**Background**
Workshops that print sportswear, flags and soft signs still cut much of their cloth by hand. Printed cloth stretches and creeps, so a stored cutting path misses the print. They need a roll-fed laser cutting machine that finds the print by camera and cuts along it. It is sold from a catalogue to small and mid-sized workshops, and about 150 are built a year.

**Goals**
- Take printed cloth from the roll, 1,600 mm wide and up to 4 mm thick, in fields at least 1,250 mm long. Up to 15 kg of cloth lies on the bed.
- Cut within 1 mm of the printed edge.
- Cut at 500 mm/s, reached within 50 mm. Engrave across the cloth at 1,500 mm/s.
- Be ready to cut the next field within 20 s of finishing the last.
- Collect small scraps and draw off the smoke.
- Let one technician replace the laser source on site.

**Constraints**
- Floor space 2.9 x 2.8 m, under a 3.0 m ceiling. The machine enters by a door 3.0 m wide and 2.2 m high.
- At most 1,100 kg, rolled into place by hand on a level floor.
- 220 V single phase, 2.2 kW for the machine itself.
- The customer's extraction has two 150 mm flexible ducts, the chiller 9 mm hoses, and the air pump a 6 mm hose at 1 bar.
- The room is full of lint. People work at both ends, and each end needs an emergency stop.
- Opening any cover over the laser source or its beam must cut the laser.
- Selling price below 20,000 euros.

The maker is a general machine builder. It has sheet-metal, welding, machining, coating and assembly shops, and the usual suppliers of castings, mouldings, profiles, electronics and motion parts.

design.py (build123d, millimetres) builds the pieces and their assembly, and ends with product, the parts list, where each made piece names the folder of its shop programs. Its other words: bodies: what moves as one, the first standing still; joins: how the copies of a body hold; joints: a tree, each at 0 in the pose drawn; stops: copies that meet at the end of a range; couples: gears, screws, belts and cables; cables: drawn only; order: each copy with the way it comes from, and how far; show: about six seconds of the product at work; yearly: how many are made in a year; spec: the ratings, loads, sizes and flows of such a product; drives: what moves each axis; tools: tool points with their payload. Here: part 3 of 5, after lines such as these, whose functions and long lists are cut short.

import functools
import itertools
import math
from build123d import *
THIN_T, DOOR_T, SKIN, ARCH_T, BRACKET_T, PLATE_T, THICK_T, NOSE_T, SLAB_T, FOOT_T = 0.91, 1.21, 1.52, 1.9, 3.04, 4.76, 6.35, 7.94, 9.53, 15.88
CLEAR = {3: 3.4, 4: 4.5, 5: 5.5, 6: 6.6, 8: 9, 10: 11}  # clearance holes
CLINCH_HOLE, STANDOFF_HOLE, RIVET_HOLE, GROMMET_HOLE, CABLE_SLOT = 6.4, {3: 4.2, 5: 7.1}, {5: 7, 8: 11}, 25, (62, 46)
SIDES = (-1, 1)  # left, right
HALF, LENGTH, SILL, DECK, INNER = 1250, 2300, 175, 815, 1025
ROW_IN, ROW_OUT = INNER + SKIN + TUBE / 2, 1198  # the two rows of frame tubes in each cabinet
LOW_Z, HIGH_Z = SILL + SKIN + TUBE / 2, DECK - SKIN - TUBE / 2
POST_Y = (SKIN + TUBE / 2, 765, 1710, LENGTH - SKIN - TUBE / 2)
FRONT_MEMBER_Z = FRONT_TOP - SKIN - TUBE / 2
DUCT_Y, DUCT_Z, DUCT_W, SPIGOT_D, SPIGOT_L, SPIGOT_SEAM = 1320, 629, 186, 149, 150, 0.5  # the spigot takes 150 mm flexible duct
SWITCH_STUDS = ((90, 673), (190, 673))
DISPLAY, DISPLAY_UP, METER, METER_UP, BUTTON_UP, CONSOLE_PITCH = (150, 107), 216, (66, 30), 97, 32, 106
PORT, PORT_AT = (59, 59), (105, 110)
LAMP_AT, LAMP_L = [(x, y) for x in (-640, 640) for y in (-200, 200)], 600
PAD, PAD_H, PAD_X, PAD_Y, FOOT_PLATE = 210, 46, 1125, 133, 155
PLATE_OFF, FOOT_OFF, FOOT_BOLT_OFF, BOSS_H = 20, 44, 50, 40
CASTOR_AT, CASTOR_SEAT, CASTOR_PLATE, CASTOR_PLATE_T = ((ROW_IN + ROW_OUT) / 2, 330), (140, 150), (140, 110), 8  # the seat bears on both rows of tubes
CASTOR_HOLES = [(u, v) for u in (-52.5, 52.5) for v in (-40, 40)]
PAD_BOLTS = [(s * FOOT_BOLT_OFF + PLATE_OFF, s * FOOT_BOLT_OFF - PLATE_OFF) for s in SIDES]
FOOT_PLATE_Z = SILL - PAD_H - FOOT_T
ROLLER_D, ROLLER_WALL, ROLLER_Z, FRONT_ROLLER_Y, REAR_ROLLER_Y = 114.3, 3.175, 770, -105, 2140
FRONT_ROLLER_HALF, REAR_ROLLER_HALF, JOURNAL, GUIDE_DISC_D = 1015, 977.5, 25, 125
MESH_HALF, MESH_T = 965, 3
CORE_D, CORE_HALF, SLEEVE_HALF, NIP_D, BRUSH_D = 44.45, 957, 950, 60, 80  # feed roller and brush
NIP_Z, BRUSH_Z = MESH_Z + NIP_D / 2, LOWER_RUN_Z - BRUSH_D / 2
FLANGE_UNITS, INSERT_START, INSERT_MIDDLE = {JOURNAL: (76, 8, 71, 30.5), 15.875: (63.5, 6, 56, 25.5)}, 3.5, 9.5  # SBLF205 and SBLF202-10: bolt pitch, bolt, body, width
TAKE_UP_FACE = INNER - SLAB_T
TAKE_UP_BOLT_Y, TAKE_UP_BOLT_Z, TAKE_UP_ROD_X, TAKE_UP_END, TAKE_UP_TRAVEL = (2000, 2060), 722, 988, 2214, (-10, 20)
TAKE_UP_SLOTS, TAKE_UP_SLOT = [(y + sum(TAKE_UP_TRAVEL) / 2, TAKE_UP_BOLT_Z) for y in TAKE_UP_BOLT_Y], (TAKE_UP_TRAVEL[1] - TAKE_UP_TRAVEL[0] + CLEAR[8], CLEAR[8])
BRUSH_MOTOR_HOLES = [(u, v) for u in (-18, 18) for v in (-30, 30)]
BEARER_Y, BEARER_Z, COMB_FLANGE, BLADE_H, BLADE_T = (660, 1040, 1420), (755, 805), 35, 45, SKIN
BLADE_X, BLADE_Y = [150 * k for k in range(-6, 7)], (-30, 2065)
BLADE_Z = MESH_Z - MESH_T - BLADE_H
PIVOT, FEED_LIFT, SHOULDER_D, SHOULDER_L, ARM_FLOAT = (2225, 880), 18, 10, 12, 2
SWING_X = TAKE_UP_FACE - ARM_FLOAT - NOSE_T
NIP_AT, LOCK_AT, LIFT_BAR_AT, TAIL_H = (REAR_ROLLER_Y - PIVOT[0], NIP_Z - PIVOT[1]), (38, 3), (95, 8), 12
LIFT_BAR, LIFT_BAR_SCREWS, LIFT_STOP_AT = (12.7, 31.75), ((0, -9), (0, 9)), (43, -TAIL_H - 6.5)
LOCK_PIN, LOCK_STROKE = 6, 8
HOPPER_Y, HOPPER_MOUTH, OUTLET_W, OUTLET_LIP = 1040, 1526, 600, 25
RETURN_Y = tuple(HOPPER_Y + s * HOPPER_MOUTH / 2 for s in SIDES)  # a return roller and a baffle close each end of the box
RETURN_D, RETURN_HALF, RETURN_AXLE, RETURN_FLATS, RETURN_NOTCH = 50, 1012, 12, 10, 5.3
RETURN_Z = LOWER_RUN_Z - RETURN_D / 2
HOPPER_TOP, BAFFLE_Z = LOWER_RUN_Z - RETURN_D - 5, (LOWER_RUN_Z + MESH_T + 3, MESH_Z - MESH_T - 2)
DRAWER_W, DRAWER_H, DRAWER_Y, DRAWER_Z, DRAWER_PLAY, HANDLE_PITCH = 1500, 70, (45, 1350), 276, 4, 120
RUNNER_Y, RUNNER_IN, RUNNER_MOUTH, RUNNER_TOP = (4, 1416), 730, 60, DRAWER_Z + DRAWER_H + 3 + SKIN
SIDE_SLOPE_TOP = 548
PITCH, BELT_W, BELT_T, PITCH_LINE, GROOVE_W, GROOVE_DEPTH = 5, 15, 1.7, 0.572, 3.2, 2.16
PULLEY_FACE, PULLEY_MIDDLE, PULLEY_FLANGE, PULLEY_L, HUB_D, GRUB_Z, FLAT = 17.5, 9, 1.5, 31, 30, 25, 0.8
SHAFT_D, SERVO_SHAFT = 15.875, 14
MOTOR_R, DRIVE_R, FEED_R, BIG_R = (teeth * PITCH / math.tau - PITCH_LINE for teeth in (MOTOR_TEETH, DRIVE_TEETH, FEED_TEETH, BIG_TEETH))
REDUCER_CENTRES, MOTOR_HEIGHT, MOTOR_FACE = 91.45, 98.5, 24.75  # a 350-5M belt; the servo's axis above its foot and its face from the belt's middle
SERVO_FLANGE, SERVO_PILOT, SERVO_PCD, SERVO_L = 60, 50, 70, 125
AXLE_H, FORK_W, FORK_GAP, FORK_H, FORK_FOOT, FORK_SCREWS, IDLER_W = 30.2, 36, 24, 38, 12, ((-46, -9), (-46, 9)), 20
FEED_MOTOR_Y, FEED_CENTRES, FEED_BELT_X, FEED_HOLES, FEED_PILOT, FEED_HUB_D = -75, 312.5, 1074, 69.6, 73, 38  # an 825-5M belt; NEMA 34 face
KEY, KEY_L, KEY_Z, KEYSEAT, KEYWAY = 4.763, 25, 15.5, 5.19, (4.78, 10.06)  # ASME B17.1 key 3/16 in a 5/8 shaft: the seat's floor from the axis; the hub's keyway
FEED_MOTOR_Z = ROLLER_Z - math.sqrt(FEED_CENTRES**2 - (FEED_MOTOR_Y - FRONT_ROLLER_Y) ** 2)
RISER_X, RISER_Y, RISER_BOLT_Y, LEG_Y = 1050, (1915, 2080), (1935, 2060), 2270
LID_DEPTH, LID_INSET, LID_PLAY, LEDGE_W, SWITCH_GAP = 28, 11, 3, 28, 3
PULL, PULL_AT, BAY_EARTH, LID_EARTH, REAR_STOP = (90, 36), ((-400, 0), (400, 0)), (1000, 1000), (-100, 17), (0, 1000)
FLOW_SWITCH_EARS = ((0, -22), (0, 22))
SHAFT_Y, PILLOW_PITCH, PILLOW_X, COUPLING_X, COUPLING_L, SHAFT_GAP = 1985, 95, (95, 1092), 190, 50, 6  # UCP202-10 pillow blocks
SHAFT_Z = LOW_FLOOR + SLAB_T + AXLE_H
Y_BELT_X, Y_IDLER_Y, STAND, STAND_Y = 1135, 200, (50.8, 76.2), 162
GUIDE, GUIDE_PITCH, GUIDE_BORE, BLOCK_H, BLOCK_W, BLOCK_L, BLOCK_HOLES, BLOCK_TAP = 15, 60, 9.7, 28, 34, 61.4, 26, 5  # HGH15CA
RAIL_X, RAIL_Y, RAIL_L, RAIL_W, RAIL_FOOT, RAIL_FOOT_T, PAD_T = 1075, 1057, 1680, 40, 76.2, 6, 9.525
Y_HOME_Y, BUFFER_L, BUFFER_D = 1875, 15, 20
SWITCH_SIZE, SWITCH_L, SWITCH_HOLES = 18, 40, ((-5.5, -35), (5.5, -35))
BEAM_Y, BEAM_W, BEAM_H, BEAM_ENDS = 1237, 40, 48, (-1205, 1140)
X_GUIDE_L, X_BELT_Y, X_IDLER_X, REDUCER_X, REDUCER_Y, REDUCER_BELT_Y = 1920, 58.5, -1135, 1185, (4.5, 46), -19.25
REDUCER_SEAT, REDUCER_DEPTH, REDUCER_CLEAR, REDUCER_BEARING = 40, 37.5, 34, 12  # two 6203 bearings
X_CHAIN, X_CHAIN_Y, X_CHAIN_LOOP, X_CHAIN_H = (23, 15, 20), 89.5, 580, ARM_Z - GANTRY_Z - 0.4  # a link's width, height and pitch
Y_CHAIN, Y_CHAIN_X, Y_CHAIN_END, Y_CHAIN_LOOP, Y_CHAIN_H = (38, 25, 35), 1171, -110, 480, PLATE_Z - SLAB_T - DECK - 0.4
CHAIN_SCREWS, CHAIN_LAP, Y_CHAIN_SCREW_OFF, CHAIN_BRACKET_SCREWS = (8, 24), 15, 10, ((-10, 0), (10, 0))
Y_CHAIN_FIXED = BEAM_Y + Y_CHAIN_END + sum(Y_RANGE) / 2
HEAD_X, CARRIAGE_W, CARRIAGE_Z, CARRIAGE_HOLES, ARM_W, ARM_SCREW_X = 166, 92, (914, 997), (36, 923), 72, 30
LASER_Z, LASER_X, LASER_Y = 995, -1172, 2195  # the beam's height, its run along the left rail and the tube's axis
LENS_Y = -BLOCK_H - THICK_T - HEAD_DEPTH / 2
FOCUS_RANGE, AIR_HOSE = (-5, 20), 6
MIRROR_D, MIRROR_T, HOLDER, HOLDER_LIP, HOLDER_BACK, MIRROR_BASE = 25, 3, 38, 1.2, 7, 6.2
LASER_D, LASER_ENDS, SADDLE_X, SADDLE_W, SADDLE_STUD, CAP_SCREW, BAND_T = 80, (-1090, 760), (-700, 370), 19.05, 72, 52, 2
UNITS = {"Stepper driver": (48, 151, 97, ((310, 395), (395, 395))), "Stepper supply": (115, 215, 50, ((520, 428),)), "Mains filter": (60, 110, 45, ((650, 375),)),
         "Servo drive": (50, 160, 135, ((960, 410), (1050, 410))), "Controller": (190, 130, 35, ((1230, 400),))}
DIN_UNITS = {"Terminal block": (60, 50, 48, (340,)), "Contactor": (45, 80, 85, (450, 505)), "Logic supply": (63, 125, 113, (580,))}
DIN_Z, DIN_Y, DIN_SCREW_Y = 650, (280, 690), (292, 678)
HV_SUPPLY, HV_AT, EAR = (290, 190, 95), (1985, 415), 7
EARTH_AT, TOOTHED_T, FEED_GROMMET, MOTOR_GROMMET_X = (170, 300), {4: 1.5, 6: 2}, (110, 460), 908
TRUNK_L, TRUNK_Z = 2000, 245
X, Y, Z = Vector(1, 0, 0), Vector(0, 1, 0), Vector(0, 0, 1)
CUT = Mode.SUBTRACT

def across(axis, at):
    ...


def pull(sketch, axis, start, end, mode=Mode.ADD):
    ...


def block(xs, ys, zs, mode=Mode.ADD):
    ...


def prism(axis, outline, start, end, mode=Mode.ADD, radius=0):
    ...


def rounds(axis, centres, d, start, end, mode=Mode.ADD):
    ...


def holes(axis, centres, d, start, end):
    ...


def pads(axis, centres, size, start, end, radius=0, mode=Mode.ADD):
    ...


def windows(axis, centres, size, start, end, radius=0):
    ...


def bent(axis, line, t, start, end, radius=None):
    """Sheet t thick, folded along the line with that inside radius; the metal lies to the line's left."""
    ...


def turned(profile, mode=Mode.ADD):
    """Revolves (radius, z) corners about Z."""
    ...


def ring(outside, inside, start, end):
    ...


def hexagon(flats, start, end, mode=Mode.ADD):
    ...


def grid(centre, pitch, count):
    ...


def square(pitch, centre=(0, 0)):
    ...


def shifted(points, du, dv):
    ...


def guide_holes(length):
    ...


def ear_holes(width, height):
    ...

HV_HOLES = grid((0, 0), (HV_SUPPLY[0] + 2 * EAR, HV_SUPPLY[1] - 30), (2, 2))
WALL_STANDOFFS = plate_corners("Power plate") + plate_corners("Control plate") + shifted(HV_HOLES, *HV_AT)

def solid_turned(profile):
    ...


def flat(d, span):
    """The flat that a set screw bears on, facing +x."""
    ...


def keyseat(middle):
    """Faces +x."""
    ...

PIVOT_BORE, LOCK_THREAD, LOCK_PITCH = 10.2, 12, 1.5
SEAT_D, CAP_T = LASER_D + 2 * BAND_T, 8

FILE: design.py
# ---------------------------------------------------------------- bought units

def belt(big, small, centres, t=BELT_T, width=BELT_W):
    """A loop round wheels at the origin and at x = centres."""
    lean = (big - small) / centres
    with BuildPart() as p:
        with BuildSketch() as sketch:
            for grow, mode in ((t, Mode.ADD), (0, CUT)):
                a, b = (Vector(lean, math.sqrt(1 - lean**2)) * (r + grow) for r in (big, small))
                with BuildLine():
                    Line((a.X, a.Y), (centres + b.X, b.Y))
                    ThreePointArc((centres + b.X, b.Y), (centres + small + grow, 0), (centres + b.X, -b.Y))
                    Line((centres + b.X, -b.Y), (a.X, -a.Y))
                    ThreePointArc((a.X, -a.Y), (-big - grow, 0), (a.X, a.Y))
                make_face(mode=mode)
        extrude(sketch.sketch, width / 2, both=True)
    return p.part


def make_mesh():
    return belt(ROLLER_D / 2, ROLLER_D / 2, REAR_ROLLER_Y - FRONT_ROLLER_Y, MESH_T, 2 * MESH_HALF)


def make_reducer_belt():
    return belt(BIG_R, MOTOR_R, REDUCER_CENTRES)


def make_x_belt():
    return belt(DRIVE_R, DRIVE_R, REDUCER_X - X_IDLER_X)


def make_y_belt():
    return belt(DRIVE_R, DRIVE_R, SHAFT_Y - Y_IDLER_Y)


def make_feed_belt():
    return belt(FEED_R, FEED_R, FEED_CENTRES)


STRETCH = 0.97  # a silicone sleeve's bore, of what it grips


def sleeve(outside, inside, start, end):
    with BuildPart() as p:
        ring(outside, inside, start, end)
    return p.part


def make_silicone_sleeve():
    return sleeve(NIP_D, STRETCH * CORE_D, -SLEEVE_HALF, SLEEVE_HALF)


def make_bristles():
    # A wound strip whose bristles bend 2 mm against the mesh; drawn as solid rings at the bent size
    pitch, half, bore = 50, SLEEVE_HALF, CORE_D / 2 + 0.1
    rim = [point for z in range(-half, half, pitch) for point in ((28, z), (28, z + 15), (BRUSH_D / 2, z + 12), (BRUSH_D / 2, z + 38), (28, z + 35))]
    with BuildPart() as p:
        turned([(bore, -half), *rim, (28, half), (bore, half)])
    return p.part


def make_tube_band():
    return sleeve(SEAT_D, LASER_D - 1, -SADDLE_W / 2, SADDLE_W / 2)


def make_return_roller():
    """A thin tube with a bearing in each end."""
    with BuildPart() as p:
        ring(RETURN_D, RETURN_AXLE + 0.1, -RETURN_HALF, RETURN_HALF)
        turned([(0, 15 - RETURN_HALF), (RETURN_D / 2 - 1.5, 15 - RETURN_HALF), (RETURN_D / 2 - 1.5, RETURN_HALF - 15), (0, RETURN_HALF - 15)], CUT)
    return p.part


def make_return_axle():
    half = INNER - 3
    with BuildPart() as p:
        rounds("Z", [(0, 0)], RETURN_AXLE, -half, half)
        for s in SIDES:
            ring(RETURN_AXLE + 4, RETURN_AXLE, *sorted((s * (RETURN_HALF - 17), s * (RETURN_HALF - 15.1))))  # circlip
            windows("Y", [(0, s * half)], (RETURN_AXLE, 2 * (half - RETURN_HALF - 1)), RETURN_FLATS / 2, RETURN_AXLE)
            windows("Y", [(0, s * half)], (RETURN_AXLE, 2 * (half - RETURN_HALF - 1)), -RETURN_AXLE, -RETURN_FLATS / 2)
    return p.part


def make_pivot_screw():
    """Its origin is the face of its shoulder."""
    r = SHOULDER_D / 2 - 0.015
    with BuildPart() as p:
        solid_turned([(3.4, -13), (4, -12.4), (4, 0), (r, 0), (r, SHOULDER_L), (8, SHOULDER_L), (8, SHOULDER_L + 7)])
        hexagon(5, SHOULDER_L + 3, SHOULDER_L + 7, CUT)
    return p.part


LOCK_BODY, LOCK_COLLAR = 20, (8.5, 3)


def make_lock_body():
    """An indexing plunger; it screws in along -z, and its spring stays undrawn."""
    with BuildPart() as p:
        solid_turned([(LOCK_THREAD / 2, -NOSE_T), (LOCK_THREAD / 2, LOCK_BODY)])
        hexagon(14, 0, 5)
        holes("Z", [(0, 0)], LOCK_PIN + 0.06, -NOSE_T, LOCK_BODY)
        holes("Z", [(0, 0)], LOCK_COLLAR[0] + 0.2, 0, LOCK_STROKE + LOCK_COLLAR[1])
    return p.part


def make_lock_pin():
    r, collar, top, knob = LOCK_PIN / 2, LOCK_COLLAR[0] / 2, LOCK_STROKE + LOCK_COLLAR[1], LOCK_BODY + LOCK_STROKE + 0.5
    with BuildPart() as p:
        solid_turned([(r - 0.6, -NOSE_T), (r, 0.6 - NOSE_T), (r, LOCK_STROKE), (collar, LOCK_STROKE), (collar, top), (r, top), (r, knob), (6, knob), (6, knob + 7), (12.5, knob + 11), (12.5, knob + 15), (9, knob + 17)])
    return p.part


def make_key():
    with BuildPart() as p:
        pads("X", [(0, 0)], (KEY, KEY_L), KEYSEAT, KEYSEAT + KEY, KEY / 2)
    return p.part


def guide_section(gap):
    w = GUIDE / 2 + gap
    return [(s * x, z) for s, order in ((1, 1), (-1, -1)) for x, z in [(w, -gap), (w, 7 + gap), (w - 2, 9 + gap), (w, 11 - gap), (w, GUIDE + gap)][::order]]


def guide(length):
    with BuildPart() as p:
        prism("X", guide_section(0), -length / 2, length / 2)
        holes("Z", [(x, 0) for x in guide_holes(length)], CLEAR[4], 0, GUIDE)
        holes("Z", [(x, 0) for x in guide_holes(length)], 7.5, GUIDE_BORE, GUIDE)
    return p.part


def make_y_guide():
    return guide(RAIL_L)


def make_x_guide():
    return guide(X_GUIDE_L)


def make_guide_block():
    with BuildPart() as p:
        block((-19.7, 19.7), (-BLOCK_W / 2, BLOCK_W / 2), (4.3, BLOCK_H))
        block((-BLOCK_L / 2, BLOCK_L / 2), (0.5 - BLOCK_W / 2, BLOCK_W / 2 - 0.5), (4.8, BLOCK_H - 1))  # end caps with wipers
        prism("X", guide_section(0.04), -BLOCK_L, BLOCK_L, CUT)
        holes("Z", square(BLOCK_HOLES), 4, BLOCK_H - BLOCK_TAP, BLOCK_H)
    return p.part


def rotor_profile(shaft, drum, back, front, tip, gap=0.0):
    """A motor's shaft and armature; with gap, the room for them."""
    return [(shaft / 2 + gap, back - 6 - gap), (shaft / 2 + gap, back - gap), (drum / 2 + gap, back - gap), (drum / 2 + gap, front + gap), (shaft / 2 + gap, front + gap), (shaft / 2 + gap, tip)]


SERVO_ROTOR, FEED_ROTOR, BRUSH_ROTOR = (SERVO_SHAFT, 30, -85, -15, 30), (SHAFT_D, 45, -50, -15, FEED_BELT_X + PULLEY_MIDDLE - INNER), (12, 30, -35, -10, 12)


def make_servo():
    with BuildPart() as p:
        pads("Z", [(0, 0)], (SERVO_FLANGE, SERVO_FLANGE), 28 - SERVO_L, 0, 4)
        windows("Z", square(SERVO_PCD / math.sqrt(2) + 4), (14, 14), -SERVO_L, -8, 4)
        rounds("Z", [(0, 0)], 56, -SERVO_L, 28 - SERVO_L)  # encoder
        rounds("Z", [(0, 0)], SERVO_PILOT, 0, 2.5)
        block((26, 42), (-9, 9), (-92, -72))  # power plug
        block((26, 40), (-8, 8), (-120, -102))  # encoder plug
        holes("Z", square(SERVO_PCD / math.sqrt(2)), CLEAR[5], -8, 0)
        solid = rotor_profile(*SERVO_ROTOR, gap=0.05)
        turned([(0, solid[0][1]), *solid, (0, solid[-1][1])], CUT)
    return p.part


def make_servo_rotor():
    with BuildPart() as p:
        solid_turned(rotor_profile(*SERVO_ROTOR))
        flat(SERVO_SHAFT, (4, SERVO_ROTOR[-1]))
    return p.part


def make_feed_motor():
    with BuildPart() as p:
        pads("Z", [(0, 0)], (86, 86), -14, 0, 6)
        rounds("Z", [(0, 0)], 80, -60, -14)
        pads("Z", [(0, 0)], (86, 86), -150, -60, 10)
        rounds("Z", [(0, 0)], FEED_PILOT, 0, 2)
        holes("Z", square(FEED_HOLES), 6, -11, 0)
        solid = rotor_profile(*FEED_ROTOR, gap=0.05)
        turned([(0, solid[0][1]), *solid, (0, solid[-1][1])], CUT)
    return p.part


def make_feed_shaft():
    with BuildPart() as p:
        solid_turned(rotor_profile(*FEED_ROTOR))
        keyseat(FEED_ROTOR[-1] - KEY_Z)
    return p.part


def make_brush_motor():
    with BuildPart() as p:
        pads("Z", [(0, 0)], (80, 80), -45, 0, 8)
        rounds("Z", [(0, 0)], 62, -120, -45)
        holes("Z", [(v, u) for u, v in BRUSH_MOTOR_HOLES], 5, -12, 0)
        solid = rotor_profile(*BRUSH_ROTOR, gap=0.05)
        turned([(0, solid[0][1]), *solid, (0, solid[-1][1])], CUT)
    return p.part


def make_brush_shaft():
    with BuildPart() as p:
        solid_turned(rotor_profile(*BRUSH_ROTOR))
        block((-2.5, 2.5), (-5.4, 5.4), (BRUSH_ROTOR[-1], BRUSH_ROTOR[-1] + 13))  # tongue
    return p.part


def insert_profile(bore, start, end, middle, gap=0.0):
    """The inner ring of a housed bearing, with the barrel that keeps it in its housing."""
    r = bore / 2 + 7 + gap
    return [(r, start), (r, middle - 4 - gap), (r + 4, middle - 3 - gap), (r + 4, middle + 3 + gap), (r, middle + 4 + gap), (r, end)]


def bearing_insert(bore, start, end, middle):
    hole = (bore + 0.025 * (bore == SHAFT_D)) / 2
    with BuildPart() as p:
        turned([(hole, start), *insert_profile(bore, start, end, middle), (hole, end)])
        holes("X", [(0, end - 4)], 5, 0, bore)
    return p.part


def flange_housing(bore):
    pitch, bolt, body, width = FLANGE_UNITS[bore]
    with BuildPart() as p:
        with BuildSketch():
            Circle(body / 2)
            with Locations(*grid((0, 0), (0, pitch), (1, 2))):
                Circle(bolt + 2)
            Polygon((body * 0.4, body * 0.3), (bolt * 0.8, pitch / 2 + bolt * 0.7), (-bolt * 0.8, pitch / 2 + bolt * 0.7), (-body * 0.4, body * 0.3), (-body * 0.4, -body * 0.3),
                    (-bolt * 0.8, -pitch / 2 - bolt * 0.7), (bolt * 0.8, -pitch / 2 - bolt * 0.7), (body * 0.4, -body * 0.3), align=None)
        extrude(amount=bolt + 2)
        rounds("Z", [(0, 0)], body - 12, 0, width - 9)
        holes("Z", grid((0, 0), (0, pitch), (1, 2)), CLEAR[bolt], 0, width)
        turned([(0, 0), *insert_profile(bore, 0, width, INSERT_MIDDLE, 0.05), (0, width)], CUT)
    return p.part


def make_roller_housing():
    return flange_housing(JOURNAL)


def make_roller_insert():
    return bearing_insert(JOURNAL, INSERT_START, FLANGE_UNITS[JOURNAL][3], INSERT_MIDDLE)


def make_core_housing():
    return flange_housing(SHAFT_D)


def make_core_insert():
    return bearing_insert(SHAFT_D, INSERT_START, FLANGE_UNITS[SHAFT_D][3], INSERT_MIDDLE)


PILLOW_INSERT = (-12.7, 20)


def make_pillow_housing():
    """Its foot faces -x."""
    with BuildPart() as p:
        pads("X", [(0, 0)], (127, 38), -AXLE_H, 12 - AXLE_H, 8)
        prism("Z", [(12 - AXLE_H, -35), (0, -29), (0, 29), (12 - AXLE_H, 35)], -12, 12)
        rounds("Z", [(0, 0)], 59, -12, 12)
        holes("X", grid((0, 0), (PILLOW_PITCH, 0), (2, 1)), CLEAR[10], -AXLE_H, 0)
        turned([(0, -13), *insert_profile(SHAFT_D, -13, 20, 0, 0.05), (0, 20)], CUT)
    return p.part


def make_pillow_insert():
    return bearing_insert(SHAFT_D, *PILLOW_INSERT, 0)


def make_idler_inner_ring():
    return sleeve(12.5, 8, 0, 7)


def make_idler_outer_ring():
    return sleeve(22, 13.1, 0, 7)


def make_reducer_inner_ring():
    return sleeve(24.4, 17, 0, REDUCER_BEARING)


def make_reducer_outer_ring():
    return sleeve(REDUCER_SEAT, 25, 0, REDUCER_BEARING)


def make_buffer():
    with BuildPart() as p:
        solid_turned([(3, -8), (3, 0), (BUFFER_D / 2, 0), (BUFFER_D / 2, BUFFER_L - 2), (BUFFER_D / 2 - 2, BUFFER_L)])
    return p.part


def switch_case():
    block((-SWITCH_SIZE / 2, SWITCH_SIZE / 2), (0, SWITCH_SIZE), (-SWITCH_L, 0))
    holes("Y", SWITCH_HOLES, CLEAR[3], 0, SWITCH_SIZE)


def make_proximity_switch():
    with BuildPart() as p:
        switch_case()
    return p.part


def make_guard_switch():
    with BuildPart() as p:
        switch_case()
        rounds("Z", [(0, SWITCH_SIZE / 2)], 6, 0, SWITCH_GAP)
    return p.part


def drag_chain(link, height, loop, moving_end, screw_off):
    """From its fixed end along x to the loop, and back on top to the moving end."""
    width, deep, pitch = link
    r = (height - deep) / 2
    path = Wire([Edge.make_line((0, deep / 2), (loop, deep / 2)), Edge.make_three_point_arc((loop, deep / 2), (loop + r, height / 2), (loop, height - deep / 2)), Edge.make_line((loop, height - deep / 2), (moving_end, height - deep / 2))])
    links = [Location(path.position_at(u / path.length), math.degrees(math.atan2(*tuple(path.tangent_at(u / path.length))[1::-1]))) for u in range(40, int(path.length) - 4, pitch)]
    with BuildSketch(across("Y", -width / 2)) as cheek:
        for radius, mode in ((height / 2, Mode.ADD), (height / 2 - deep, CUT)):
            with Locations((loop / 2 - 50, height / 2)):
                SlotCenterToCenter(loop + 100, 2 * radius, mode=mode)
        with Locations((loop / 2 + height / 2, height / 2)):
            Rectangle(loop + height, height, mode=Mode.INTERSECT)
        with Locations((moving_end / 2 - 1, height * 0.75 + 1)):
            Rectangle(moving_end + 2, height / 2 + 2, mode=CUT)
    with BuildSketch(across("Y", -width / 2)) as bars:
        with Locations(*links):
            with Locations((0, deep / 2 - 1.1), (0, 1.1 - deep / 2)):
                Rectangle(pitch * 0.35, 1.2)
    with BuildPart() as p:
        pull(cheek, "Y", -width / 2, width / 2)
        block((-1, loop + height), (2.5 - width / 2, width / 2 - 2.5), (-1, height + 1), CUT)
        pull(bars, "Y", -width / 2, width / 2)
        block((0, 32), (-width / 2, width / 2), (0, 1.5))
        holes("Z", [(u, screw_off) for u in CHAIN_SCREWS], CLEAR[5], 0, 1.5)
    return p.part


def make_x_chain():
    return drag_chain(X_CHAIN, X_CHAIN_H, X_CHAIN_LOOP, HEAD_X - CHAIN_LAP, 0)


def make_y_chain():
    return drag_chain(Y_CHAIN, Y_CHAIN_H, Y_CHAIN_LOOP, BEAM_Y + Y_CHAIN_END - CHAIN_LAP - Y_CHAIN_FIXED, -Y_CHAIN_SCREW_OFF)


def make_laser_tube():
    """Along x: gas jacket, water jacket and bore, with a mirror cap, an electrode and a water barb at each end."""
    (a, b), r = LASER_ENDS, LASER_D / 2
    with BuildPart() as p:
        with BuildSketch() as sketch:
            Polygon((a, 0), (a, 15), (a + 25, 15), (a + 25, 17), (a + 70, 17), (a + 100, r), (b - 100, r), (b - 70, 17), (b - 25, 17), (b - 25, 15), (b, 15), (b, 0), align=None)
            Polygon((a + 78, 13), (a + 102, r - 2), (b - 102, r - 2), (b - 78, 13), align=None, mode=CUT)
        revolve(sketch.sketch, Axis.X)
        rounds("Z", [(a + 40, 0), (b - 45, 0)], 9, 10, 42)
        rounds("Z", [(a + 62, 0), (b - 12, 0)], 3, 10, 32)
    return p.part


def make_mirror():
    with BuildPart() as p:
        rounds("Z", [(0, 0)], MIRROR_D, 0, MIRROR_T)
    return p.part


def make_lens():
    with BuildPart() as p:
        with BuildSketch(Plane.XZ):
            with BuildLine():
                Polyline((0, 2.4), (0, 0), (10, 0), (10, 2), (8, 2))
                RadiusArc((8, 2), (0, 2.4), -89)
            make_face()
        revolve(axis=Axis.Z)
    return p.part


def make_o_ring():
    with BuildPart() as p:
        Torus(9.25, 0.75)
    return p.part


THUMB_L = 12


def make_thumb_screw():
    with BuildPart() as p:
        solid_turned([(2, -THUMB_L), (2, 0), (4, 0), (4, 2), (7.5, 2), (8, 2.5), (8, 5), (7.5, 5.5)])
    return p.part


def make_air_elbow():
    """Screws in along z; the hose leaves toward +x."""
    with BuildPart() as p:
        solid_turned([(2.5, -4), (2.5, 0), (6, 0), (6, 17)])
        rounds("X", [(0, 11)], 11.5, 0, 14)
        holes("Z", [(0, 0)], 2.5, -4, 12)
        holes("X", [(0, 11)], AIR_HOSE, 0, 14)
    return p.part


def make_camera():
    """Looks down; the tripod socket faces +y."""
    with BuildPart() as p:
        pads("Z", [(-8, 6)], (116, 74), -22, 22, 10)
        pads("Z", [(-50, 6)], (32, 74), -44, -22, 12)  # grip
        pads("Z", [(0, -34)], (38, 18), -18, 25, 6)  # viewfinder
        turned([(0, -22), (30.5, -22), (30.5, -68), (26, -68), (24, -62), (0, -60)])
        holes("Y", [(0, 0)], 6.35, 35, 43)
    return p.part


def make_tripod_screw():
    with BuildPart() as p:
        solid_turned([(3.175, -9), (3.175, 0), (10, 0), (10, 6)])
    return p.part

def make_lamp():
    with BuildPart() as p:
        pads("Z", [(0, 0)], (LAMP_L + 4 * EAR, 30), 0, 2, 4)
        prism("X", [(-15, 2), (15, 2), (15, 9), (9, 15), (-9, 15), (-15, 9)], -LAMP_L / 2, LAMP_L / 2)
        holes("Z", grid((0, 0), (LAMP_L + 2 * EAR, 0), (2, 1)), CLEAR[5], 0, 2)
    return p.part


def snap_in(size, depth, panel, bezel, proud=2.0):
    """A panel unit for a cut-out of that size: bezel, body and two barbs behind the panel."""
    pads("Z", [(0, 0)], bezel, 0, proud, 1.5)
    pads("Z", [(0, 0)], (size[0] - 0.2, size[1] - 0.2), -depth, 0)
    pads("Z", [(0, 0)], (size[0] + 1, size[1] / 2), -panel - 3, -panel - 0.1)


def make_display():
    with BuildPart() as p:
        snap_in(DISPLAY, 28, SKIN, (DISPLAY[0] + 6, DISPLAY[1] + 6))
    return p.part


def make_meter():
    with BuildPart() as p:
        snap_in(METER, 22, SKIN, (METER[0] + 4, METER[1] + 4), 1.2)
    return p.part


def make_camera_port():
    with BuildPart() as p:
        snap_in(PORT, 35, ARCH_T, (PORT[0] + 5, PORT[1] + 5))
        windows("Z", grid((0, 0), (0, 22), (1, 2)), (13, 6), -8, 2)
    return p.part


def make_breaker():
    with BuildPart() as p:
        snap_in((33, 40), 45, SKIN, (37, 44))
        pads("Z", [(0, 7)], (37, 56), 0, 2, 1.5)
        prism("X", [(-14, 2), (14, 2), (14, 8), (0, 4)], -13, 13)
    return p.part


def make_usb_socket():
    with BuildPart() as p:
        snap_in((12, 28), 14, SKIN, (16, 33))
        windows("Z", [(0, 0)], (5.2, 12.6), -9, 2)
    return p.part


def make_mains_inlet():
    with BuildPart() as p:
        snap_in((30, 50), 30, SKIN, (34, 54))
        windows("Z", [(0, 0)], (22, 29), -19, 2, 3)  # IEC 60320 C20
    return p.part


def make_button():
    with BuildPart() as p:
        solid_turned([(10, -42), (10, -14), (11, -14), (11, 0), (12.5, 0), (12.5, 2), (6, 3), (6, 9), (10, 10), (11, 14), (9, 18), (4, 19)])
    return p.part


def make_button_nut():
    return sleeve(28, 22, 0, 6)


def weld_nut(d, flats):
    with BuildPart() as p:
        hexagon(flats, 0, 0.8 * d)
        holes("Z", [(0, 0)], d, 0, d)
    return p.part


def make_weld_nut():
    return weld_nut(10, 17)


def make_arch_nut():
    return weld_nut(8, 14)


def rivet_nut(d):
    r = RIVET_HOLE[d] / 2
    with BuildPart() as p:
        turned([(d / 2, -2 * d), (r, -2 * d), (r, 0), (r + 2, 0), (r + 2, SKIN), (d / 2 + 0.2, SKIN), (d / 2 + 0.2, -0.75 * d), (d / 2, -0.75 * d)])
    return p.part


def make_rivet_nut():
    return rivet_nut(8)


def make_small_rivet_nut():
    return rivet_nut(5)


def make_grommet():
    """The sheet lies on z = 0, in its groove."""
    r = GROMMET_HOLE / 2
    with BuildPart() as p:
        turned([(9, -2.5), (r + 0.5, -2.5), (r + 2, -1), (r + 2, 0), (r, 0), (r, SKIN), (r + 3, SKIN), (r + 3, 3), (r + 1, 4), (9, 4)])
    return p.part


def edging(t):
    with BuildPart() as p:
        for grow, start, end in ((2, -2, 0), (0, 0, t), (3, t, t + 2)):
            pads("Z", [(0, 0)], [side + 2 * grow for side in CABLE_SLOT], start, end, 10 + grow)
        windows("Z", [(0, 0)], [side - 5 for side in CABLE_SLOT], -2, t + 2, 7.5)
    return p.part


def make_deck_edging():
    return edging(SKIN)


def make_bay_edging():
    return edging(BRACKET_T)


def make_earth_washer():
    return sleeve(11, 6.4, 0, TOOTHED_T[6])


def make_door_washer():
    return sleeve(8, 4.3, 0, TOOTHED_T[4])


def make_pull():
    with BuildPart() as p:
        snap_in(PULL, 20, DOOR_T, (PULL[0] + 6, PULL[1] + 6), 1.5)
        windows("Z", [(0, 0)], (PULL[0] - 6, PULL[1] - 6), -18, 0, 4)
        windows("Z", [(0, 4)], (PULL[0] - 6, PULL[1] - 14), 0, 1.5, 4)
    return p.part


def make_air_union():
    """Takes a push-in hose on each side of a wall, M14 x 1."""
    with BuildPart() as p:
        ring(12, AIR_HOSE, -26, -10)
        ring(14, AIR_HOSE, -10, 0)
        hexagon(17, 0, 5)
        holes("Z", [(0, 0)], AIR_HOSE, 0, 5)
    return p.part


def make_union():
    """A hose barb on each side of a wall, M14 x 1."""
    with BuildPart() as p:
        turned([(3, -26), (4.5, -26), (4.5, -10), (7, -10), (7, 0), (4.5, 0), (4.5, 22), (3, 22)])
        hexagon(19, 0, 5)
        holes("Z", [(0, 0)], 6, 0, 5)
    return p.part


def make_union_nut():
    with BuildPart() as p:
        hexagon(19, 0, 5)
        holes("Z", [(0, 0)], 14, 0, 5)
    return p.part


def make_flow_switch():
    with BuildPart() as p:
        pads("Z", [(0, 0)], (20, 56), 0, 3, 4)
        pads("Z", [(0, 0)], (60, 28), 0, 26, 4)
        rounds("X", [(0, 14)], 9, -48, 48)
        holes("X", [(0, 14)], 6, -48, 48)
        holes("Z", FLOW_SWITCH_EARS, CLEAR[5], 0, 3)
    return p.part


def cabinet_unit(width, height, depth, ears=None, d=4):
    """A drive or supply: case with cooling slots, mounting ears and a row of plugs underneath."""
    with BuildPart() as p:
        pads("Z", [(0, 0)], (width + 4 * EAR, height), 0, 2)
        pads("Z", [(0, 0)], (width, height), 0, depth, 2)
        block((4 - width / 2, width / 2 - 4), (-height / 2 - 8, -height / 2), (10, depth - 4))
        windows("Z", grid((0, height / 6), (0, 8), (1, int(height / 16))), (width - 16, 3), depth - 2, depth)
        holes("Z", ears or ear_holes(width, height), CLEAR[d], 0, 2)
    return p.part


def make_stepper_driver():
    return cabinet_unit(*UNITS["Stepper driver"][:3])


def make_stepper_supply():
    return cabinet_unit(*UNITS["Stepper supply"][:3])


def make_mains_filter():
    return cabinet_unit(*UNITS["Mains filter"][:3])


def make_servo_drive():
    return cabinet_unit(*UNITS["Servo drive"][:3])


def make_controller():
    return cabinet_unit(*UNITS["Controller"][:3])


def make_laser_supply():
    return cabinet_unit(*HV_SUPPLY, HV_HOLES, 5)


def make_din_rail():
    half = (DIN_Y[1] - DIN_Y[0]) / 2
    with BuildPart() as p:
        bent("X", [(-17.5, 6.5), (-13.5, 6.5), (-13.5, 0), (13.5, 0), (13.5, 6.5), (17.5, 6.5)], 1, -half, half, 0.5)  # EN 60715 TH35
        holes("Z", [(y - sum(DIN_Y) / 2, 0) for y in DIN_SCREW_Y], CLEAR[4], 0, 1)
    return p.part


def din_unit(name):
    width, height, depth = DIN_UNITS[name][:3]
    with BuildPart() as p:
        pads("Z", [(0, 0)], (width, height), 3, depth - 14)
        pads("Z", [(0, 0)], (width, height - 24), depth - 14, depth)
        prism("X", [(s * y, z) for s, order in ((1, 1), (-1, -1)) for y, z in [(17, 3), (17, 6.4), (17.6, 6.4), (17.6, 7.5)][::order]], -width, width, CUT)
        holes("Z", grid((0, 0), (12, height - 12), (int(width / 12), 2)), 5, depth - 18, depth - 14)  # terminal screws
    return p.part


def make_terminal_block():
    return din_unit("Terminal block")


def make_contactor():
    return din_unit("Contactor")


def make_logic_supply():
    return din_unit("Logic supply")


def make_handle():
    with BuildPart() as p:
        pads("Z", [(0, 0)], (HANDLE_PITCH + 16, 16), 0, 35, 6)
        windows("Y", [(0, 0)], (HANDLE_PITCH - 16, 50), -8, 8, 10)
        holes("Z", grid((0, 0), (HANDLE_PITCH, 0), (2, 1)), 5, 0, 12)
    return p.part


FOOT_HUB = 36  # wound up to its lock nut, the foot is 13 clear of the floor with the machine on its castors
FOOT_STEM = FOOT_HUB + 60


def make_foot():
    with BuildPart() as p:
        solid_turned([(31, 0), (31, 18), (24, 25), (15, 28), (15, FOOT_HUB), (8, FOOT_HUB), (8, FOOT_STEM)])
    return p.part


CASTOR_D, CASTOR_TRAIL, CASTOR_DROP = 100, 45, 93


def make_castor_fork():
    with BuildPart() as p:
        pads("Z", [(0, 0)], CASTOR_PLATE, -CASTOR_PLATE_T, 0, 8)
        holes("Z", CASTOR_HOLES, CLEAR[10], -CASTOR_PLATE_T, 0)
        solid_turned([(34, -30), (34, -CASTOR_PLATE_T)])
        prism("Y", [(-33, -30), (33, -30), (CASTOR_TRAIL + 20, -CASTOR_DROP), (CASTOR_TRAIL + 12, -CASTOR_DROP - 15), (CASTOR_TRAIL - 12, -CASTOR_DROP - 15), (-28, -55)], -26, 26)
        block((-40, 70), (-21, 21), (-130, -35), CUT)
        rounds("Y", [(CASTOR_TRAIL, -CASTOR_DROP)], 15, -29, 29)
    return p.part


def make_castor_wheel():
    r = CASTOR_D / 2
    with BuildPart() as p:
        turned([(7.55, -20.9), (14, -20.9), (14, -12), (r - 12, -12), (r - 12, -18), (r - 2, -18), (r, -14), (r, 14), (r - 2, 18), (r - 12, 18), (r - 12, 12), (14, 12), (14, 20.9), (7.55, 20.9)])
    return p.part


# ---------------------------------------------------------------- standard fasteners

KEYS = {3: 2.5, 4: 3, 5: 4, 6: 5, 8: 6, 10: 8}
CAP_HEADS = {3: 5.5, 4: 7, 5: 8.5, 6: 10, 8: 13, 10: 16}
BUTTON_HEADS = {3: (5.7, 1.65, 2), 4: (7.6, 2.2, 2.5), 5: (9.5, 2.75, 3)}
HEXAGONS = {3: (5.5, 2.4), 4: (7, 3.2), 6: (10, 5.2), 10: (16, 8.4), 16: (24, 8)}  # M16: the thin nut


@functools.cache
def standard(name):
    """A part of the shop's list, such as ISO4762 M4x12."""
    kind, size = name.split()
    d, length = (*map(int, size.lstrip("M").split("x")), 0)[:2]
    r, tip = d / 2, min(0.12 * d, 0.6)
    shank = [(r - tip, -length), (r, tip - length), (r, 0)]
    with BuildPart() as p:
        if kind == "ISO4762":
            solid_turned([*shank, (CAP_HEADS[d] / 2, 0), (CAP_HEADS[d] / 2, 0.9 * d), (CAP_HEADS[d] / 2 - 0.1 * d, d)])
            hexagon(KEYS[d], 0.45 * d, d, CUT)
        elif kind == "ISO7380":
            head, high, key = BUTTON_HEADS[d]
            solid_turned([*shank, (head / 2, 0), (head / 2, 0.15 * high), (0.45 * head, 0.4 * high), (0.2 * head, high)])
            hexagon(key, 0.3 * high, high, CUT)
        elif kind == "ISO10642":
            solid_turned([*shank[:2], (r, -0.62 * d), (1.12 * d, 0)])
            hexagon(KEYS[d - 1], -0.44 * d, 0, CUT)
        elif kind == "ISO4026":
            solid_turned(shank)
            hexagon(d / 2, -0.39 * length, 0, CUT)
        elif kind == "ISO4017":
            solid_turned(shank)
            hexagon(HEXAGONS[d][0], 0, 0.64 * d)
        elif kind in ("ISO4032", "ISO4035"):
            hexagon(HEXAGONS[d][0], 0, HEXAGONS[d][1])
            holes("Z", [(0, 0)], d, 0, HEXAGONS[d][1])
        elif kind == "ISO7089":
            ring(2 * d, d + 0.5, 0, 0.2 * d)
        elif kind == "ISO2338":
            solid_turned([(r - 0.8, 0), (r, 0.8), (r, length - 0.8), (r - 0.8, length)])
        elif kind == "STUD":
            solid_turned([(r, 0), (r, length - tip), (r - tip, length)])
        elif kind == "STANDOFF":
            ring(STANDOFF_HOLE[d], d, 0, length)
        else:
            turned([(r, -0.9), (CLINCH_HOLE / 2, -0.9), (CLINCH_HOLE / 2, 0), (4.35, 0), (4.35, 2), (r, 2)])
    return p.part


# ---------------------------------------------------------------- places, joins and order of assembly

# Set screws, and all screws on the crossbeam and the head, go in with thread locker; the mirrors' adjusters have a locking patch instead.
FASTENERS = {
    "Guide screw": "ISO4762 M4x16", "Block screw": "ISO4762 M4x14", "Short screw": "ISO4762 M4x10", "Stop screw": "ISO4762 M4x12", "Head screw": "ISO4762 M4x40", "Carriage screw": "ISO10642 M4x10",
    "Adjuster": "ISO4762 M3x20", "Switch screw": "ISO4762 M3x25", "Board screw": "ISO7380 M3x6", "Unit screw": "ISO7380 M4x8", "Sheet screw": "ISO7380 M5x8",
    "Ledge screw": "ISO7380 M5x8", "Cover screw": "ISO7380 M5x12", "Stand screw": "ISO4762 M5x12", "Motor screw": "ISO4762 M5x16", "Fork screw": "ISO4762 M5x20",
    "Rail screw": "ISO4762 M6x16", "Bracket screw": "ISO4762 M6x12", "Core bearing screw": "ISO4762 M6x14", "Feed motor screw": "ISO4762 M6x16", "Frame bolt": "ISO4762 M8x18", "Heavy bolt": "ISO4762 M10x25",
    "Foot bolt": "ISO4762 M10x30", "Castor bolt": "ISO4762 M10x20", "Long frame bolt": "ISO4762 M8x30", "Tension screw": "ISO4762 M5x30", "Washer": "ISO7089 M10", "Switch nut": "ISO4032 M3",
    "Take-up screw": "ISO4017 M10x120", "Take-up bolt": "ISO4762 M8x16", "Take-up washer": "ISO7089 M8", "Lift stop": "ISO4762 M8x10", "Foot nut": "ISO4035 M16",
    "Hub set screw": "ISO4026 M5x8", "Bearing set screw": "ISO4026 M5x6", "Saddle stud": "STUD M6x35", "Saddle nut": "ISO4032 M6",
    "Idler pin": "ISO2338 8x36", "Clinch nut": "CLINCH M5", "Wall standoff": "STANDOFF M5x12", "Board standoff": "STANDOFF M3x16", "Plate stud": "STUD M4x10",
    "Plate nut": "ISO4032 M4", "Earth stud": "STUD M6x16", "Earth nut": "ISO4032 M6"}
WASHER_T, TAKE_UP_WASHER_T = 2, 1.6
HAND = {-1: "Left", 1: "Right"}
HERE, GANTRY, HEAD = Location(), Pos(0, BEAM_Y, 0), Pos(HEAD_X, BEAM_Y + LENS_Y, LASER_Z)
AT, BODIES, JOINS, JOINTS, COUPLES, STOPS, DRIVES = {}, {"frame": []}, [], [], [], [], []


def seat(origin, z, x=None):
    """A place whose z points that way; its x points up where it can."""
    return Plane(origin, x_dir=x or (X if abs(z.Z) > 0.9 else Z), z_dir=z).location


def numbers(vector):
    return [round(v, 4) + 0 for v in vector]


def way(place, direction=Z):
    return (place * Pos(direction)).position - place.position


def copy(name, place, body="frame"):
    AT.setdefault(name, []).append(place)
    BODIES.setdefault(body, []).append(f"{name}-{len(AT[name])}")
    return BODIES[body][-1]


def copies(name, places, body="frame"):
    return [copy(name, place, body) for place in places]


def join(kind, one, *others):
    JOINS.extend([one, other, kind] for other in others)


def put(what, direction=None, travel=100):
    step = {"put": [what] if isinstance(what, str) else list(what)}
    return step | {"from": numbers(direction), "travel": travel} if direction else step


def threaded(what):  # the mesh and the open belts are threaded; a feed belt is slipped over its overhung pulleys while slack
    return {"put": [what], "in_place": "threaded"}


def group(name, steps, direction=None, travel=100):
    return [{"group": name, "steps": steps}, put("@" + name, direction, travel)]


def fit(name, places, body="frame", travel=None, sense=1, pressed_into=None, then=None):
    """Places fasteners that all face one way, and gives the step that drives them."""
    size = FASTENERS.get(name, "").partition("x")[2]
    names = copies(name, places, body)
    if pressed_into:
        join("press", pressed_into, *names)
    direction, travel = way(places[0]) * sense, travel or int(size or 8) + 2
    return {"put": names, "path": [numbers(direction * travel), numbers(then)]} if then else put(names, direction, travel)


def hinge(name, on, place, **more):
    JOINTS.append({"name": name, "type": "hinge", "on": on, "moves": name, "at": numbers(place.position), "axis": numbers(way(place)), **more})


def belted(follows, drive, wheel, driver, belt_copy, **more):
    COUPLES.append({"follows": follows, "drive": drive, "between": [wheel, driver], "belt": belt_copy, **more})


def hub(name, place, shaft_d, body):
    """A pulley, pushed on and held by a set screw on the shaft's flat."""
    wheel = copy(name, place, body)
    return wheel, fit("Hub set screw", [place * seat((shaft_d / 2 - FLAT + 8, 0, GRUB_Z), X)], body)


def keyed_hub(place, body):
    """A feed pulley: the steps that lay its key in the shaft, and that set its screw on the key."""
    key, wheel = copy("Key", place * Pos(0, 0, KEY_Z), body), copy("Feed pulley", place, body)
    return wheel, put(key, way(place, X), 10), fit("Hub set screw", [place * seat((KEYSEAT + KEY + 8, 0, GRUB_Z), X)], body)


def housed_bearing(kind, place, bore, end, on, body, turn=0):
    """The two parts of a housed bearing, and the step that locks its ring on the shaft."""
    ring_place = place * Rot(0, 0, turn)
    unit = [copy(kind + " housing", place, on), copy(kind + " insert", ring_place, body)]
    return unit, fit("Bearing set screw", [ring_place * seat((bore / 2 + 6, 0, end - 4), X)], body)


def flange_bearing(place, bore, body, on="frame", turn=0):
    pitch, bolt, _, width = FLANGE_UNITS[bore]
    unit, lock = housed_bearing("Roller" if bore == JOURNAL else "Core", place, bore, width, on, body, turn)
    return unit, fit("Frame bolt" if bolt == 8 else "Core bearing screw", [place * Pos(0, s * pitch / 2, bolt + 2) for s in SIDES], on), lock


def rivet_nuts(name, places, tube):
    nuts = copies(name, places)
    join("crimp", tube, *nuts)
    return put(nuts, way(places[0]))


def welded_nuts(name, places, plate):
    nuts = copies(name, places)
    join("weld", plate, *nuts)
    return put(nuts, way(places[0]), 40)


def earth_clamp(washer, nut, place, d, **path):
    # A toothed washer and a nut hold the earth lead's lug, which is left out
    return [fit(washer, [place], **path), fit(nut, [place * Pos(0, 0, TOOTHED_T[d])], **path)]


def earth_point(sheet, place, t, d, body="frame"):
    """A stud, pressed through the sheet along z, with its washer and nut."""
    stud, washer, nut, travel = ("Earth stud", "Earth washer", "Earth nut", 30) if d == 6 else ("Plate stud", "Door washer", "Plate nut", 12)
    return [fit(stud, [place], body, sense=-1, pressed_into=sheet), *earth_clamp(washer, nut, place * Pos(0, 0, t), d, body=body, travel=travel)]


def side_frame(s):
    """A ladder of tubes between the inner wall and the cabinet's shell, MIG welded in a jig."""
    out, hand, middle = X * s, HAND[s], (ROW_IN + ROW_OUT) / 2
    lows = copies("Bottom member", [Pos(s * x, LENGTH / 2, LOW_Z) for x in (ROW_IN, ROW_OUT)])
    highs = [copy("Rail member", Pos(s * ROW_IN, LENGTH / 2, HIGH_Z)), copy(hand + " deck member", Pos(s * ROW_OUT, LENGTH / 2, HIGH_Z))]
    posts = [copies("Post", [Pos(s * x, y, (LOW_Z + HIGH_Z) / 2) for y in POST_Y]) for x in (ROW_IN, ROW_OUT)]
    low_ties, high_ties = copies("Tie", [Pos(s * middle, y, LOW_Z) for y in POST_Y[::3]]), copies("Tie", [Pos(s * middle, y, HIGH_Z) for y in (STAND_Y, *POST_Y)])
    for low, high, row in zip(lows, highs, posts):
        join("weld", low, *row, *low_ties)
        join("weld", high, *row, *high_ties)
    wall, shell = copy(hand + " inner wall", HERE), copy(hand + " cabinet", HERE)
    duct = (s * (INNER + SKIN), DUCT_Y, DUCT_Z)
    spigot, duct_sleeve = copy("Spigot", seat(duct, out, Y * s)), copy("Duct sleeve", seat(duct, Z, out))
    angle = copy("Take-up seat", seat((s * (INNER + SKIN), sum(y for y, _ in TAKE_UP_SLOTS) / 2, TAKE_UP_BOLT_Z), Z, out))
    notches = copies("Return seat", [Pos(s * (INNER - SLAB_T / 2), y, RETURN_Z) for y in RETURN_Y])
    join("weld", wall, spigot, duct_sleeve, angle, highs[0], *posts[0][1:3], *notches)
    join("weld", highs[0], angle)
    join("weld", shell, *lows, *highs, wall)
    wall_steps, shell_steps, tray_steps = [put(wall), put(spigot, out), put(duct_sleeve, out), put(notches, -out)], [put(shell)], []
    if s > 0:
        tray = copy("Cable tray", Pos(middle, LENGTH / 2, TRUNK_Z))
        join("weld", tray, *lows)
        tray_steps = [put(tray, Z)]
        wall_steps += [fit("Wall standoff", [seat((INNER, y, z), X) for y, z in WALL_STANDOFFS], sense=-1, pressed_into=wall), fit("Earth stud", [seat((INNER, *EARTH_AT), X)], sense=-1, pressed_into=wall)]
        shell_steps += [fit("Plate stud", [seat((HALF, y, z), -X) for y, z in SWITCH_STUDS], sense=-1, pressed_into=shell)]
    seats = [copy("Rail pad", Pos(s * RAIL_X, RAIL_Y, DECK - SKIN)), copy("Idler stand", Pos(s * Y_BELT_X, STAND_Y, SHAFT_Z - AXLE_H)),
             copy("Bay riser", Pos(s * RISER_X, sum(RISER_Y) / 2, DECK)), copy("Bay leg", Pos(s * RISER_X, LEG_Y, DECK))]
    join("weld", highs[0], seats[0])
    join("weld", high_ties[0], seats[1])
    join("weld", shell, *seats[2:])
    steps = [put(lows[0]), put(low_ties, out), put(lows[1], out), *tray_steps, put(posts[0] + posts[1], Z), put(highs[0], Z), put(high_ties, out), put(highs[1], Z), put(angle, -Z),
             *group(hand + " wall", wall_steps, -out, 250), *group(hand + " shell", shell_steps, out, 250), put(seats, Z)]
    return steps, lows[0], posts[0], highs[0], wall, shell, notches


def base_frame():
    steps, lows, posts, highs, walls, shells, notches = zip(*map(side_frame, SIDES))
    bottoms = copies("Cross member", [Pos(0, y, LOW_Z) for y in POST_Y])
    front, rear = copy("Cross member", Pos(0, POST_Y[0], FRONT_MEMBER_Z)), copy("Rear member", Pos(0, POST_Y[-1], HIGH_Z))
    turns, rise = (Rot(0, 0, 180), Rot(0, 0, 0)), Vector(INNER - RUNNER_IN, 0, SIDE_SLOPE_TOP - RUNNER_TOP)
    bearers = copies("Bed bearer", [Pos(0, y, BEARER_Z[0]) for y in BEARER_Y]) + copies("Baffle", [Pos(0, y, BAFFLE_Z[0]) * turn for y, turn in zip(RETURN_Y, turns)])
    runners = copies("Runner", [Pos(0, sum(RUNNER_Y) / 2, 0) * turn for turn in turns])
    slopes = copies("Hopper slope", [Pos(0, HOPPER_Y, 0) * turn for turn in turns])
    side_slopes = copies("Side slope", [Pos(0, HOPPER_Y, 0) * turn * seat((RUNNER_IN, 0, RUNNER_TOP), rise.cross(Y), rise) for turn in turns])
    ends = [copy("Front wall", HERE), copy("Rear wall", Pos(0, LENGTH, 0))]
    noses = copies("Nose plate", [Pos(-INNER - NOSE_T, 0, 0), Pos(INNER, 0, 0)])
    for low, row, high, wall, shell, runner, side_slope in zip(lows, posts, highs, walls, shells, runners, side_slopes):
        join("weld", low, *bottoms)
        join("weld", row[0], front)
        join("weld", high, rear)
        join("weld", wall, *slopes, *bearers)
        join("weld", runner, *bottoms[:2])
        join("weld", side_slope, wall, runner, *slopes)
        join("weld", shell, *ends)
    join("weld", ends[0], front, bottoms[0], *noses)
    join("weld", ends[1], rear, bottoms[-1])
    corners = [Pos(s * PAD_X, y, 0) * Rot(0, 0, turn) for s, y, turn in ((-1, PAD_Y, 270), (-1, LENGTH - PAD_Y, 180), (1, PAD_Y, 0), (1, LENGTH - PAD_Y, 90))]
    corner_pads = copies("Corner pad", [corner * Pos(0, 0, SILL - PAD_H) for corner in corners])
    pad_steps = []
    for k, (pad, place) in enumerate(zip(corner_pads, AT["Corner pad"])):
        join("weld", pad, shells[k // 2])
        pad_steps += group(f"pad {k + 1}", [put(pad), welded_nuts("Weld nut", [place * Pos(x, y, PLATE_T) for x, y in PAD_BOLTS], pad)], -Z)
    castors = [Pos(s * CASTOR_AT[0], y, SILL - FOOT_T) * Rot(0, 0, turn) for s in SIDES for y, turn in ((CASTOR_AT[1], 90), (LENGTH - CASTOR_AT[1], 270))]
    castor_seats = copies("Castor seat", castors)
    for k, castor_seat in enumerate(castor_seats):
        join("weld", castor_seat, shells[k // 2])
    order = [*group("left frame", steps[0]), put([*bottoms, front, rear], X), put(runners, Z), put(slopes, X), put(side_slopes, Z), put(bearers, X),
             *group("right frame", steps[1], X), put(ends[0], -Y), put(ends[1], Y), put(noses, -Y), *pad_steps, put(castor_seats, -Z)]
    for k, corner in enumerate(corners):
        order += foot_unit(corner * Pos(PLATE_OFF, -PLATE_OFF, FOOT_PLATE_Z), f"foot {k + 1}")
    for place in castors:
        order += castor_unit(place)
    for s, y, pair in zip(SIDES, RETURN_Y, zip(*notches)):
        axis, body = seat((0, y, RETURN_Z), X), ("front" if s < 0 else "rear") + " return roller"
        unit = [copy("Return axle", axis), copy("Return roller", axis, body)]
        join("rests", unit[0], *pair)
        hinge(body, "frame", axis)
        order.append({"put": unit, "path": [[0, 0, RETURN_NOTCH + 0.3], [0, -350, 0]] if s < 0 else [[0, 0, RETURN_NOTCH + 0.3], [0, 200, 0], [0, 0, 250]]})
    blades, drawer = copies("Blade", [Pos(x, BLADE_Y[0], BLADE_Z) for x in BLADE_X]), copy("Drawer", Pos(0, sum(DRAWER_Y) / 2, DRAWER_Z))
    for blade in blades:
        join("rests", blade, *bearers)
    join("rests", drawer, *runners)
    grip = seat((0, DRAWER_Y[0], DRAWER_Z + DRAWER_H / 2), -Y, X)
    drawer_steps = [put(drawer), put(copy("Handle", grip), -Y), fit("Sheet screw", [grip * seat((s * HANDLE_PITCH / 2, 0, -THIN_T), -Z) for s in SIDES])]
    return [*order, put(blades, Z), *group("drawer", drawer_steps, -Y, 1400)]


def foot_unit(place, name):
    stem = place * Pos(FOOT_OFF, -FOOT_OFF, 0)
    plate, boss = copy("Foot plate", place), copy("Foot boss", stem)
    join("weld", plate, boss)
    steps = [put(plate), put(boss, -Z), fit("Foot nut", [stem * seat((0, 0, -BOSS_H), -Z)]), put(copy("Foot", stem * Pos(0, 0, -FOOT_PLATE_Z)), -Z, 50)]
    return [*group(name, steps, -Z, 20), fit("Foot bolt", [place * seat((s * FOOT_BOLT_OFF, s * FOOT_BOLT_OFF, 0), -Z) for s in SIDES])]


def castor_unit(place):
    castor = [copy("Castor fork", place), copy("Castor wheel", place * seat((CASTOR_TRAIL, 0, -CASTOR_DROP), Y))]
    return [put(castor, -Z), fit("Castor bolt", [place * seat((u, v, -CASTOR_PLATE_T), -Z) for u, v in CASTOR_HOLES])]


def big_roller(name, stub_name, disc_name, y, half, body):
    """A disc is welded on each stub and butt welded to the tube, in a jig that centres the journal on the tube's outside."""
    tube = copy(name, seat((0, y, ROLLER_Z), X), body)
    steps = [put(tube)]
    for s in SIDES:
        end = seat((s * half, y, ROLLER_Z), X * s)
        stub, disc = copy(stub_name, end, body), copy(disc_name, end, body)
        join("weld", disc, stub, tube)
        steps += group(f"{HAND[s]} {stub_name}", [put(stub), put(disc, X * s)], X * s)
    hinge(body, "frame", seat((0, y, ROLLER_Z), X))
    return tube, steps


def small_roller(cover_name, right_stub, z, on, body):
    axis = seat((0, REAR_ROLLER_Y, z), X)
    core, cover = copy("Roller core", axis, body), copy(cover_name, axis, body)
    stubs = [copy(name, seat((s * CORE_HALF, REAR_ROLLER_Y, z), X * s), body) for s, name in zip(SIDES, ("Core stub", right_stub))]
    join("weld", core, *stubs)
    hinge(body, on, axis)
    return core, cover, [put(core), put(stubs[0], -X), put(stubs[1], X), put(cover, X, 2 * CORE_HALF + 60)]


def on_arm(s, x, at, facing):
    return seat((s * x, PIVOT[0] + at[0], PIVOT[1] + at[1]), X * (s * facing))


def swing_frame(mesh, rear, lift_stop):
    """The feed roller between its two arms. An indexing plunger holds it up while cloth is laid in."""
    body = "feed lift"
    core, silicone, roller_steps = small_roller("Silicone sleeve", "Core stub", NIP_Z, body, "feed roller")
    join("press", core, silicone)
    arms, sides, fixing = [], [], []
    for s in SIDES:
        arms.append(copy("Swing arm", Pos(s * (SWING_X + NOSE_T / 2), *PIVOT), body))
        unit, bolts, lock = flange_bearing(on_arm(s, SWING_X, NIP_AT, -1), SHAFT_D, "feed roller", body)
        sides.append([put(arms[-1]), put(unit, X * -s), bolts])
        fixing += [fit("Motor screw", [on_arm(s, SWING_X + NOSE_T, at, 1) for at in shifted(LIFT_BAR_SCREWS, *LIFT_BAR_AT)], body), lock]
    place = on_arm(1, SWING_X, LOCK_AT, -1)
    plunger = [copy("Lock body", place, body), copy("Lock pin", place, "lift lock")]
    bar = copy("Lift bar", Pos(0, PIVOT[0] + LIFT_BAR_AT[0], PIVOT[1] + LIFT_BAR_AT[1]), body)
    hinge(body, "frame", on_arm(1, 0, (0, 0), -1), range=[0, FEED_LIFT], holds_by="hand")
    JOINTS.append({"name": "lift lock", "type": "slide", "on": body, "moves": "lift lock", "at": numbers(place.position), "axis": [1, 0, 0], "range": [0, LOCK_STROKE], "after": {body: FEED_LIFT}})
    STOPS.extend([{"joint": body, "at": 0, "between": [silicone, mesh]}, {"joint": body, "at": FEED_LIFT, "between": [arms[1], lift_stop]},
                  *[{"joint": "lift lock", "at": at, "between": plunger[::-1]} for at in (0, LOCK_STROKE)]])
    belted("feed roller", "rear roller", silicone, rear, mesh, crossed=True)
    steps = [*group("left arm", sides[0]), *group("feed roller", roller_steps, X, 40), *group("right arm", [*sides[1], put(plunger, -X, 12)], X, 40), put(bar, Z, 50), *fixing]
    return [*group("swing frame", steps, Z, 150), *[put(copy("Pivot screw", on_arm(s, TAKE_UP_FACE, (0, 0), -1)), X * -s, 28) for s in SIDES]]


def feed_drive(s):
    """The front roller's bearing, and the gear motor and belt that turn it."""
    out, body = X * s, HAND[s].lower() + " feed motor"
    unit, bolts, lock = flange_bearing(seat((s * (INNER + NOSE_T), FRONT_ROLLER_Y, ROLLER_Z), out), JOURNAL, "feed")
    face = seat((s * INNER, FEED_MOTOR_Y, FEED_MOTOR_Z), out)
    motor = [copy("Feed motor", face), copy("Feed shaft", face, body)]
    upper, upper_key, upper_lock = keyed_hub(seat((s * (FEED_BELT_X - PULLEY_MIDDLE), FRONT_ROLLER_Y, ROLLER_Z), out), "feed")
    lower, lower_key, lower_lock = keyed_hub(seat((s * (FEED_BELT_X + PULLEY_MIDDLE), FEED_MOTOR_Y, FEED_MOTOR_Z), -out), body)
    loop = copy("Feed belt", seat((s * FEED_BELT_X, FRONT_ROLLER_Y, ROLLER_Z), X, Vector(0, FEED_MOTOR_Y - FRONT_ROLLER_Y, FEED_MOTOR_Z - ROLLER_Z)))
    hinge(body, "frame", seat(face.position, X))
    belted(body, "feed", lower, upper, loop)
    if s > 0:
        DRIVES.append({"joint": "feed", "by": motor, "rated": 12, "peak": 20, "speed": 250})
    return [put(unit, out, 70), bolts, lock, put(motor, -out, 65), fit("Feed motor screw", [face * Pos(u, v, NOSE_T) for u, v in square(FEED_HOLES)]),
            upper_key, lower_key, put([upper, lower], out, 35), upper_lock, lower_lock, threaded(loop)]
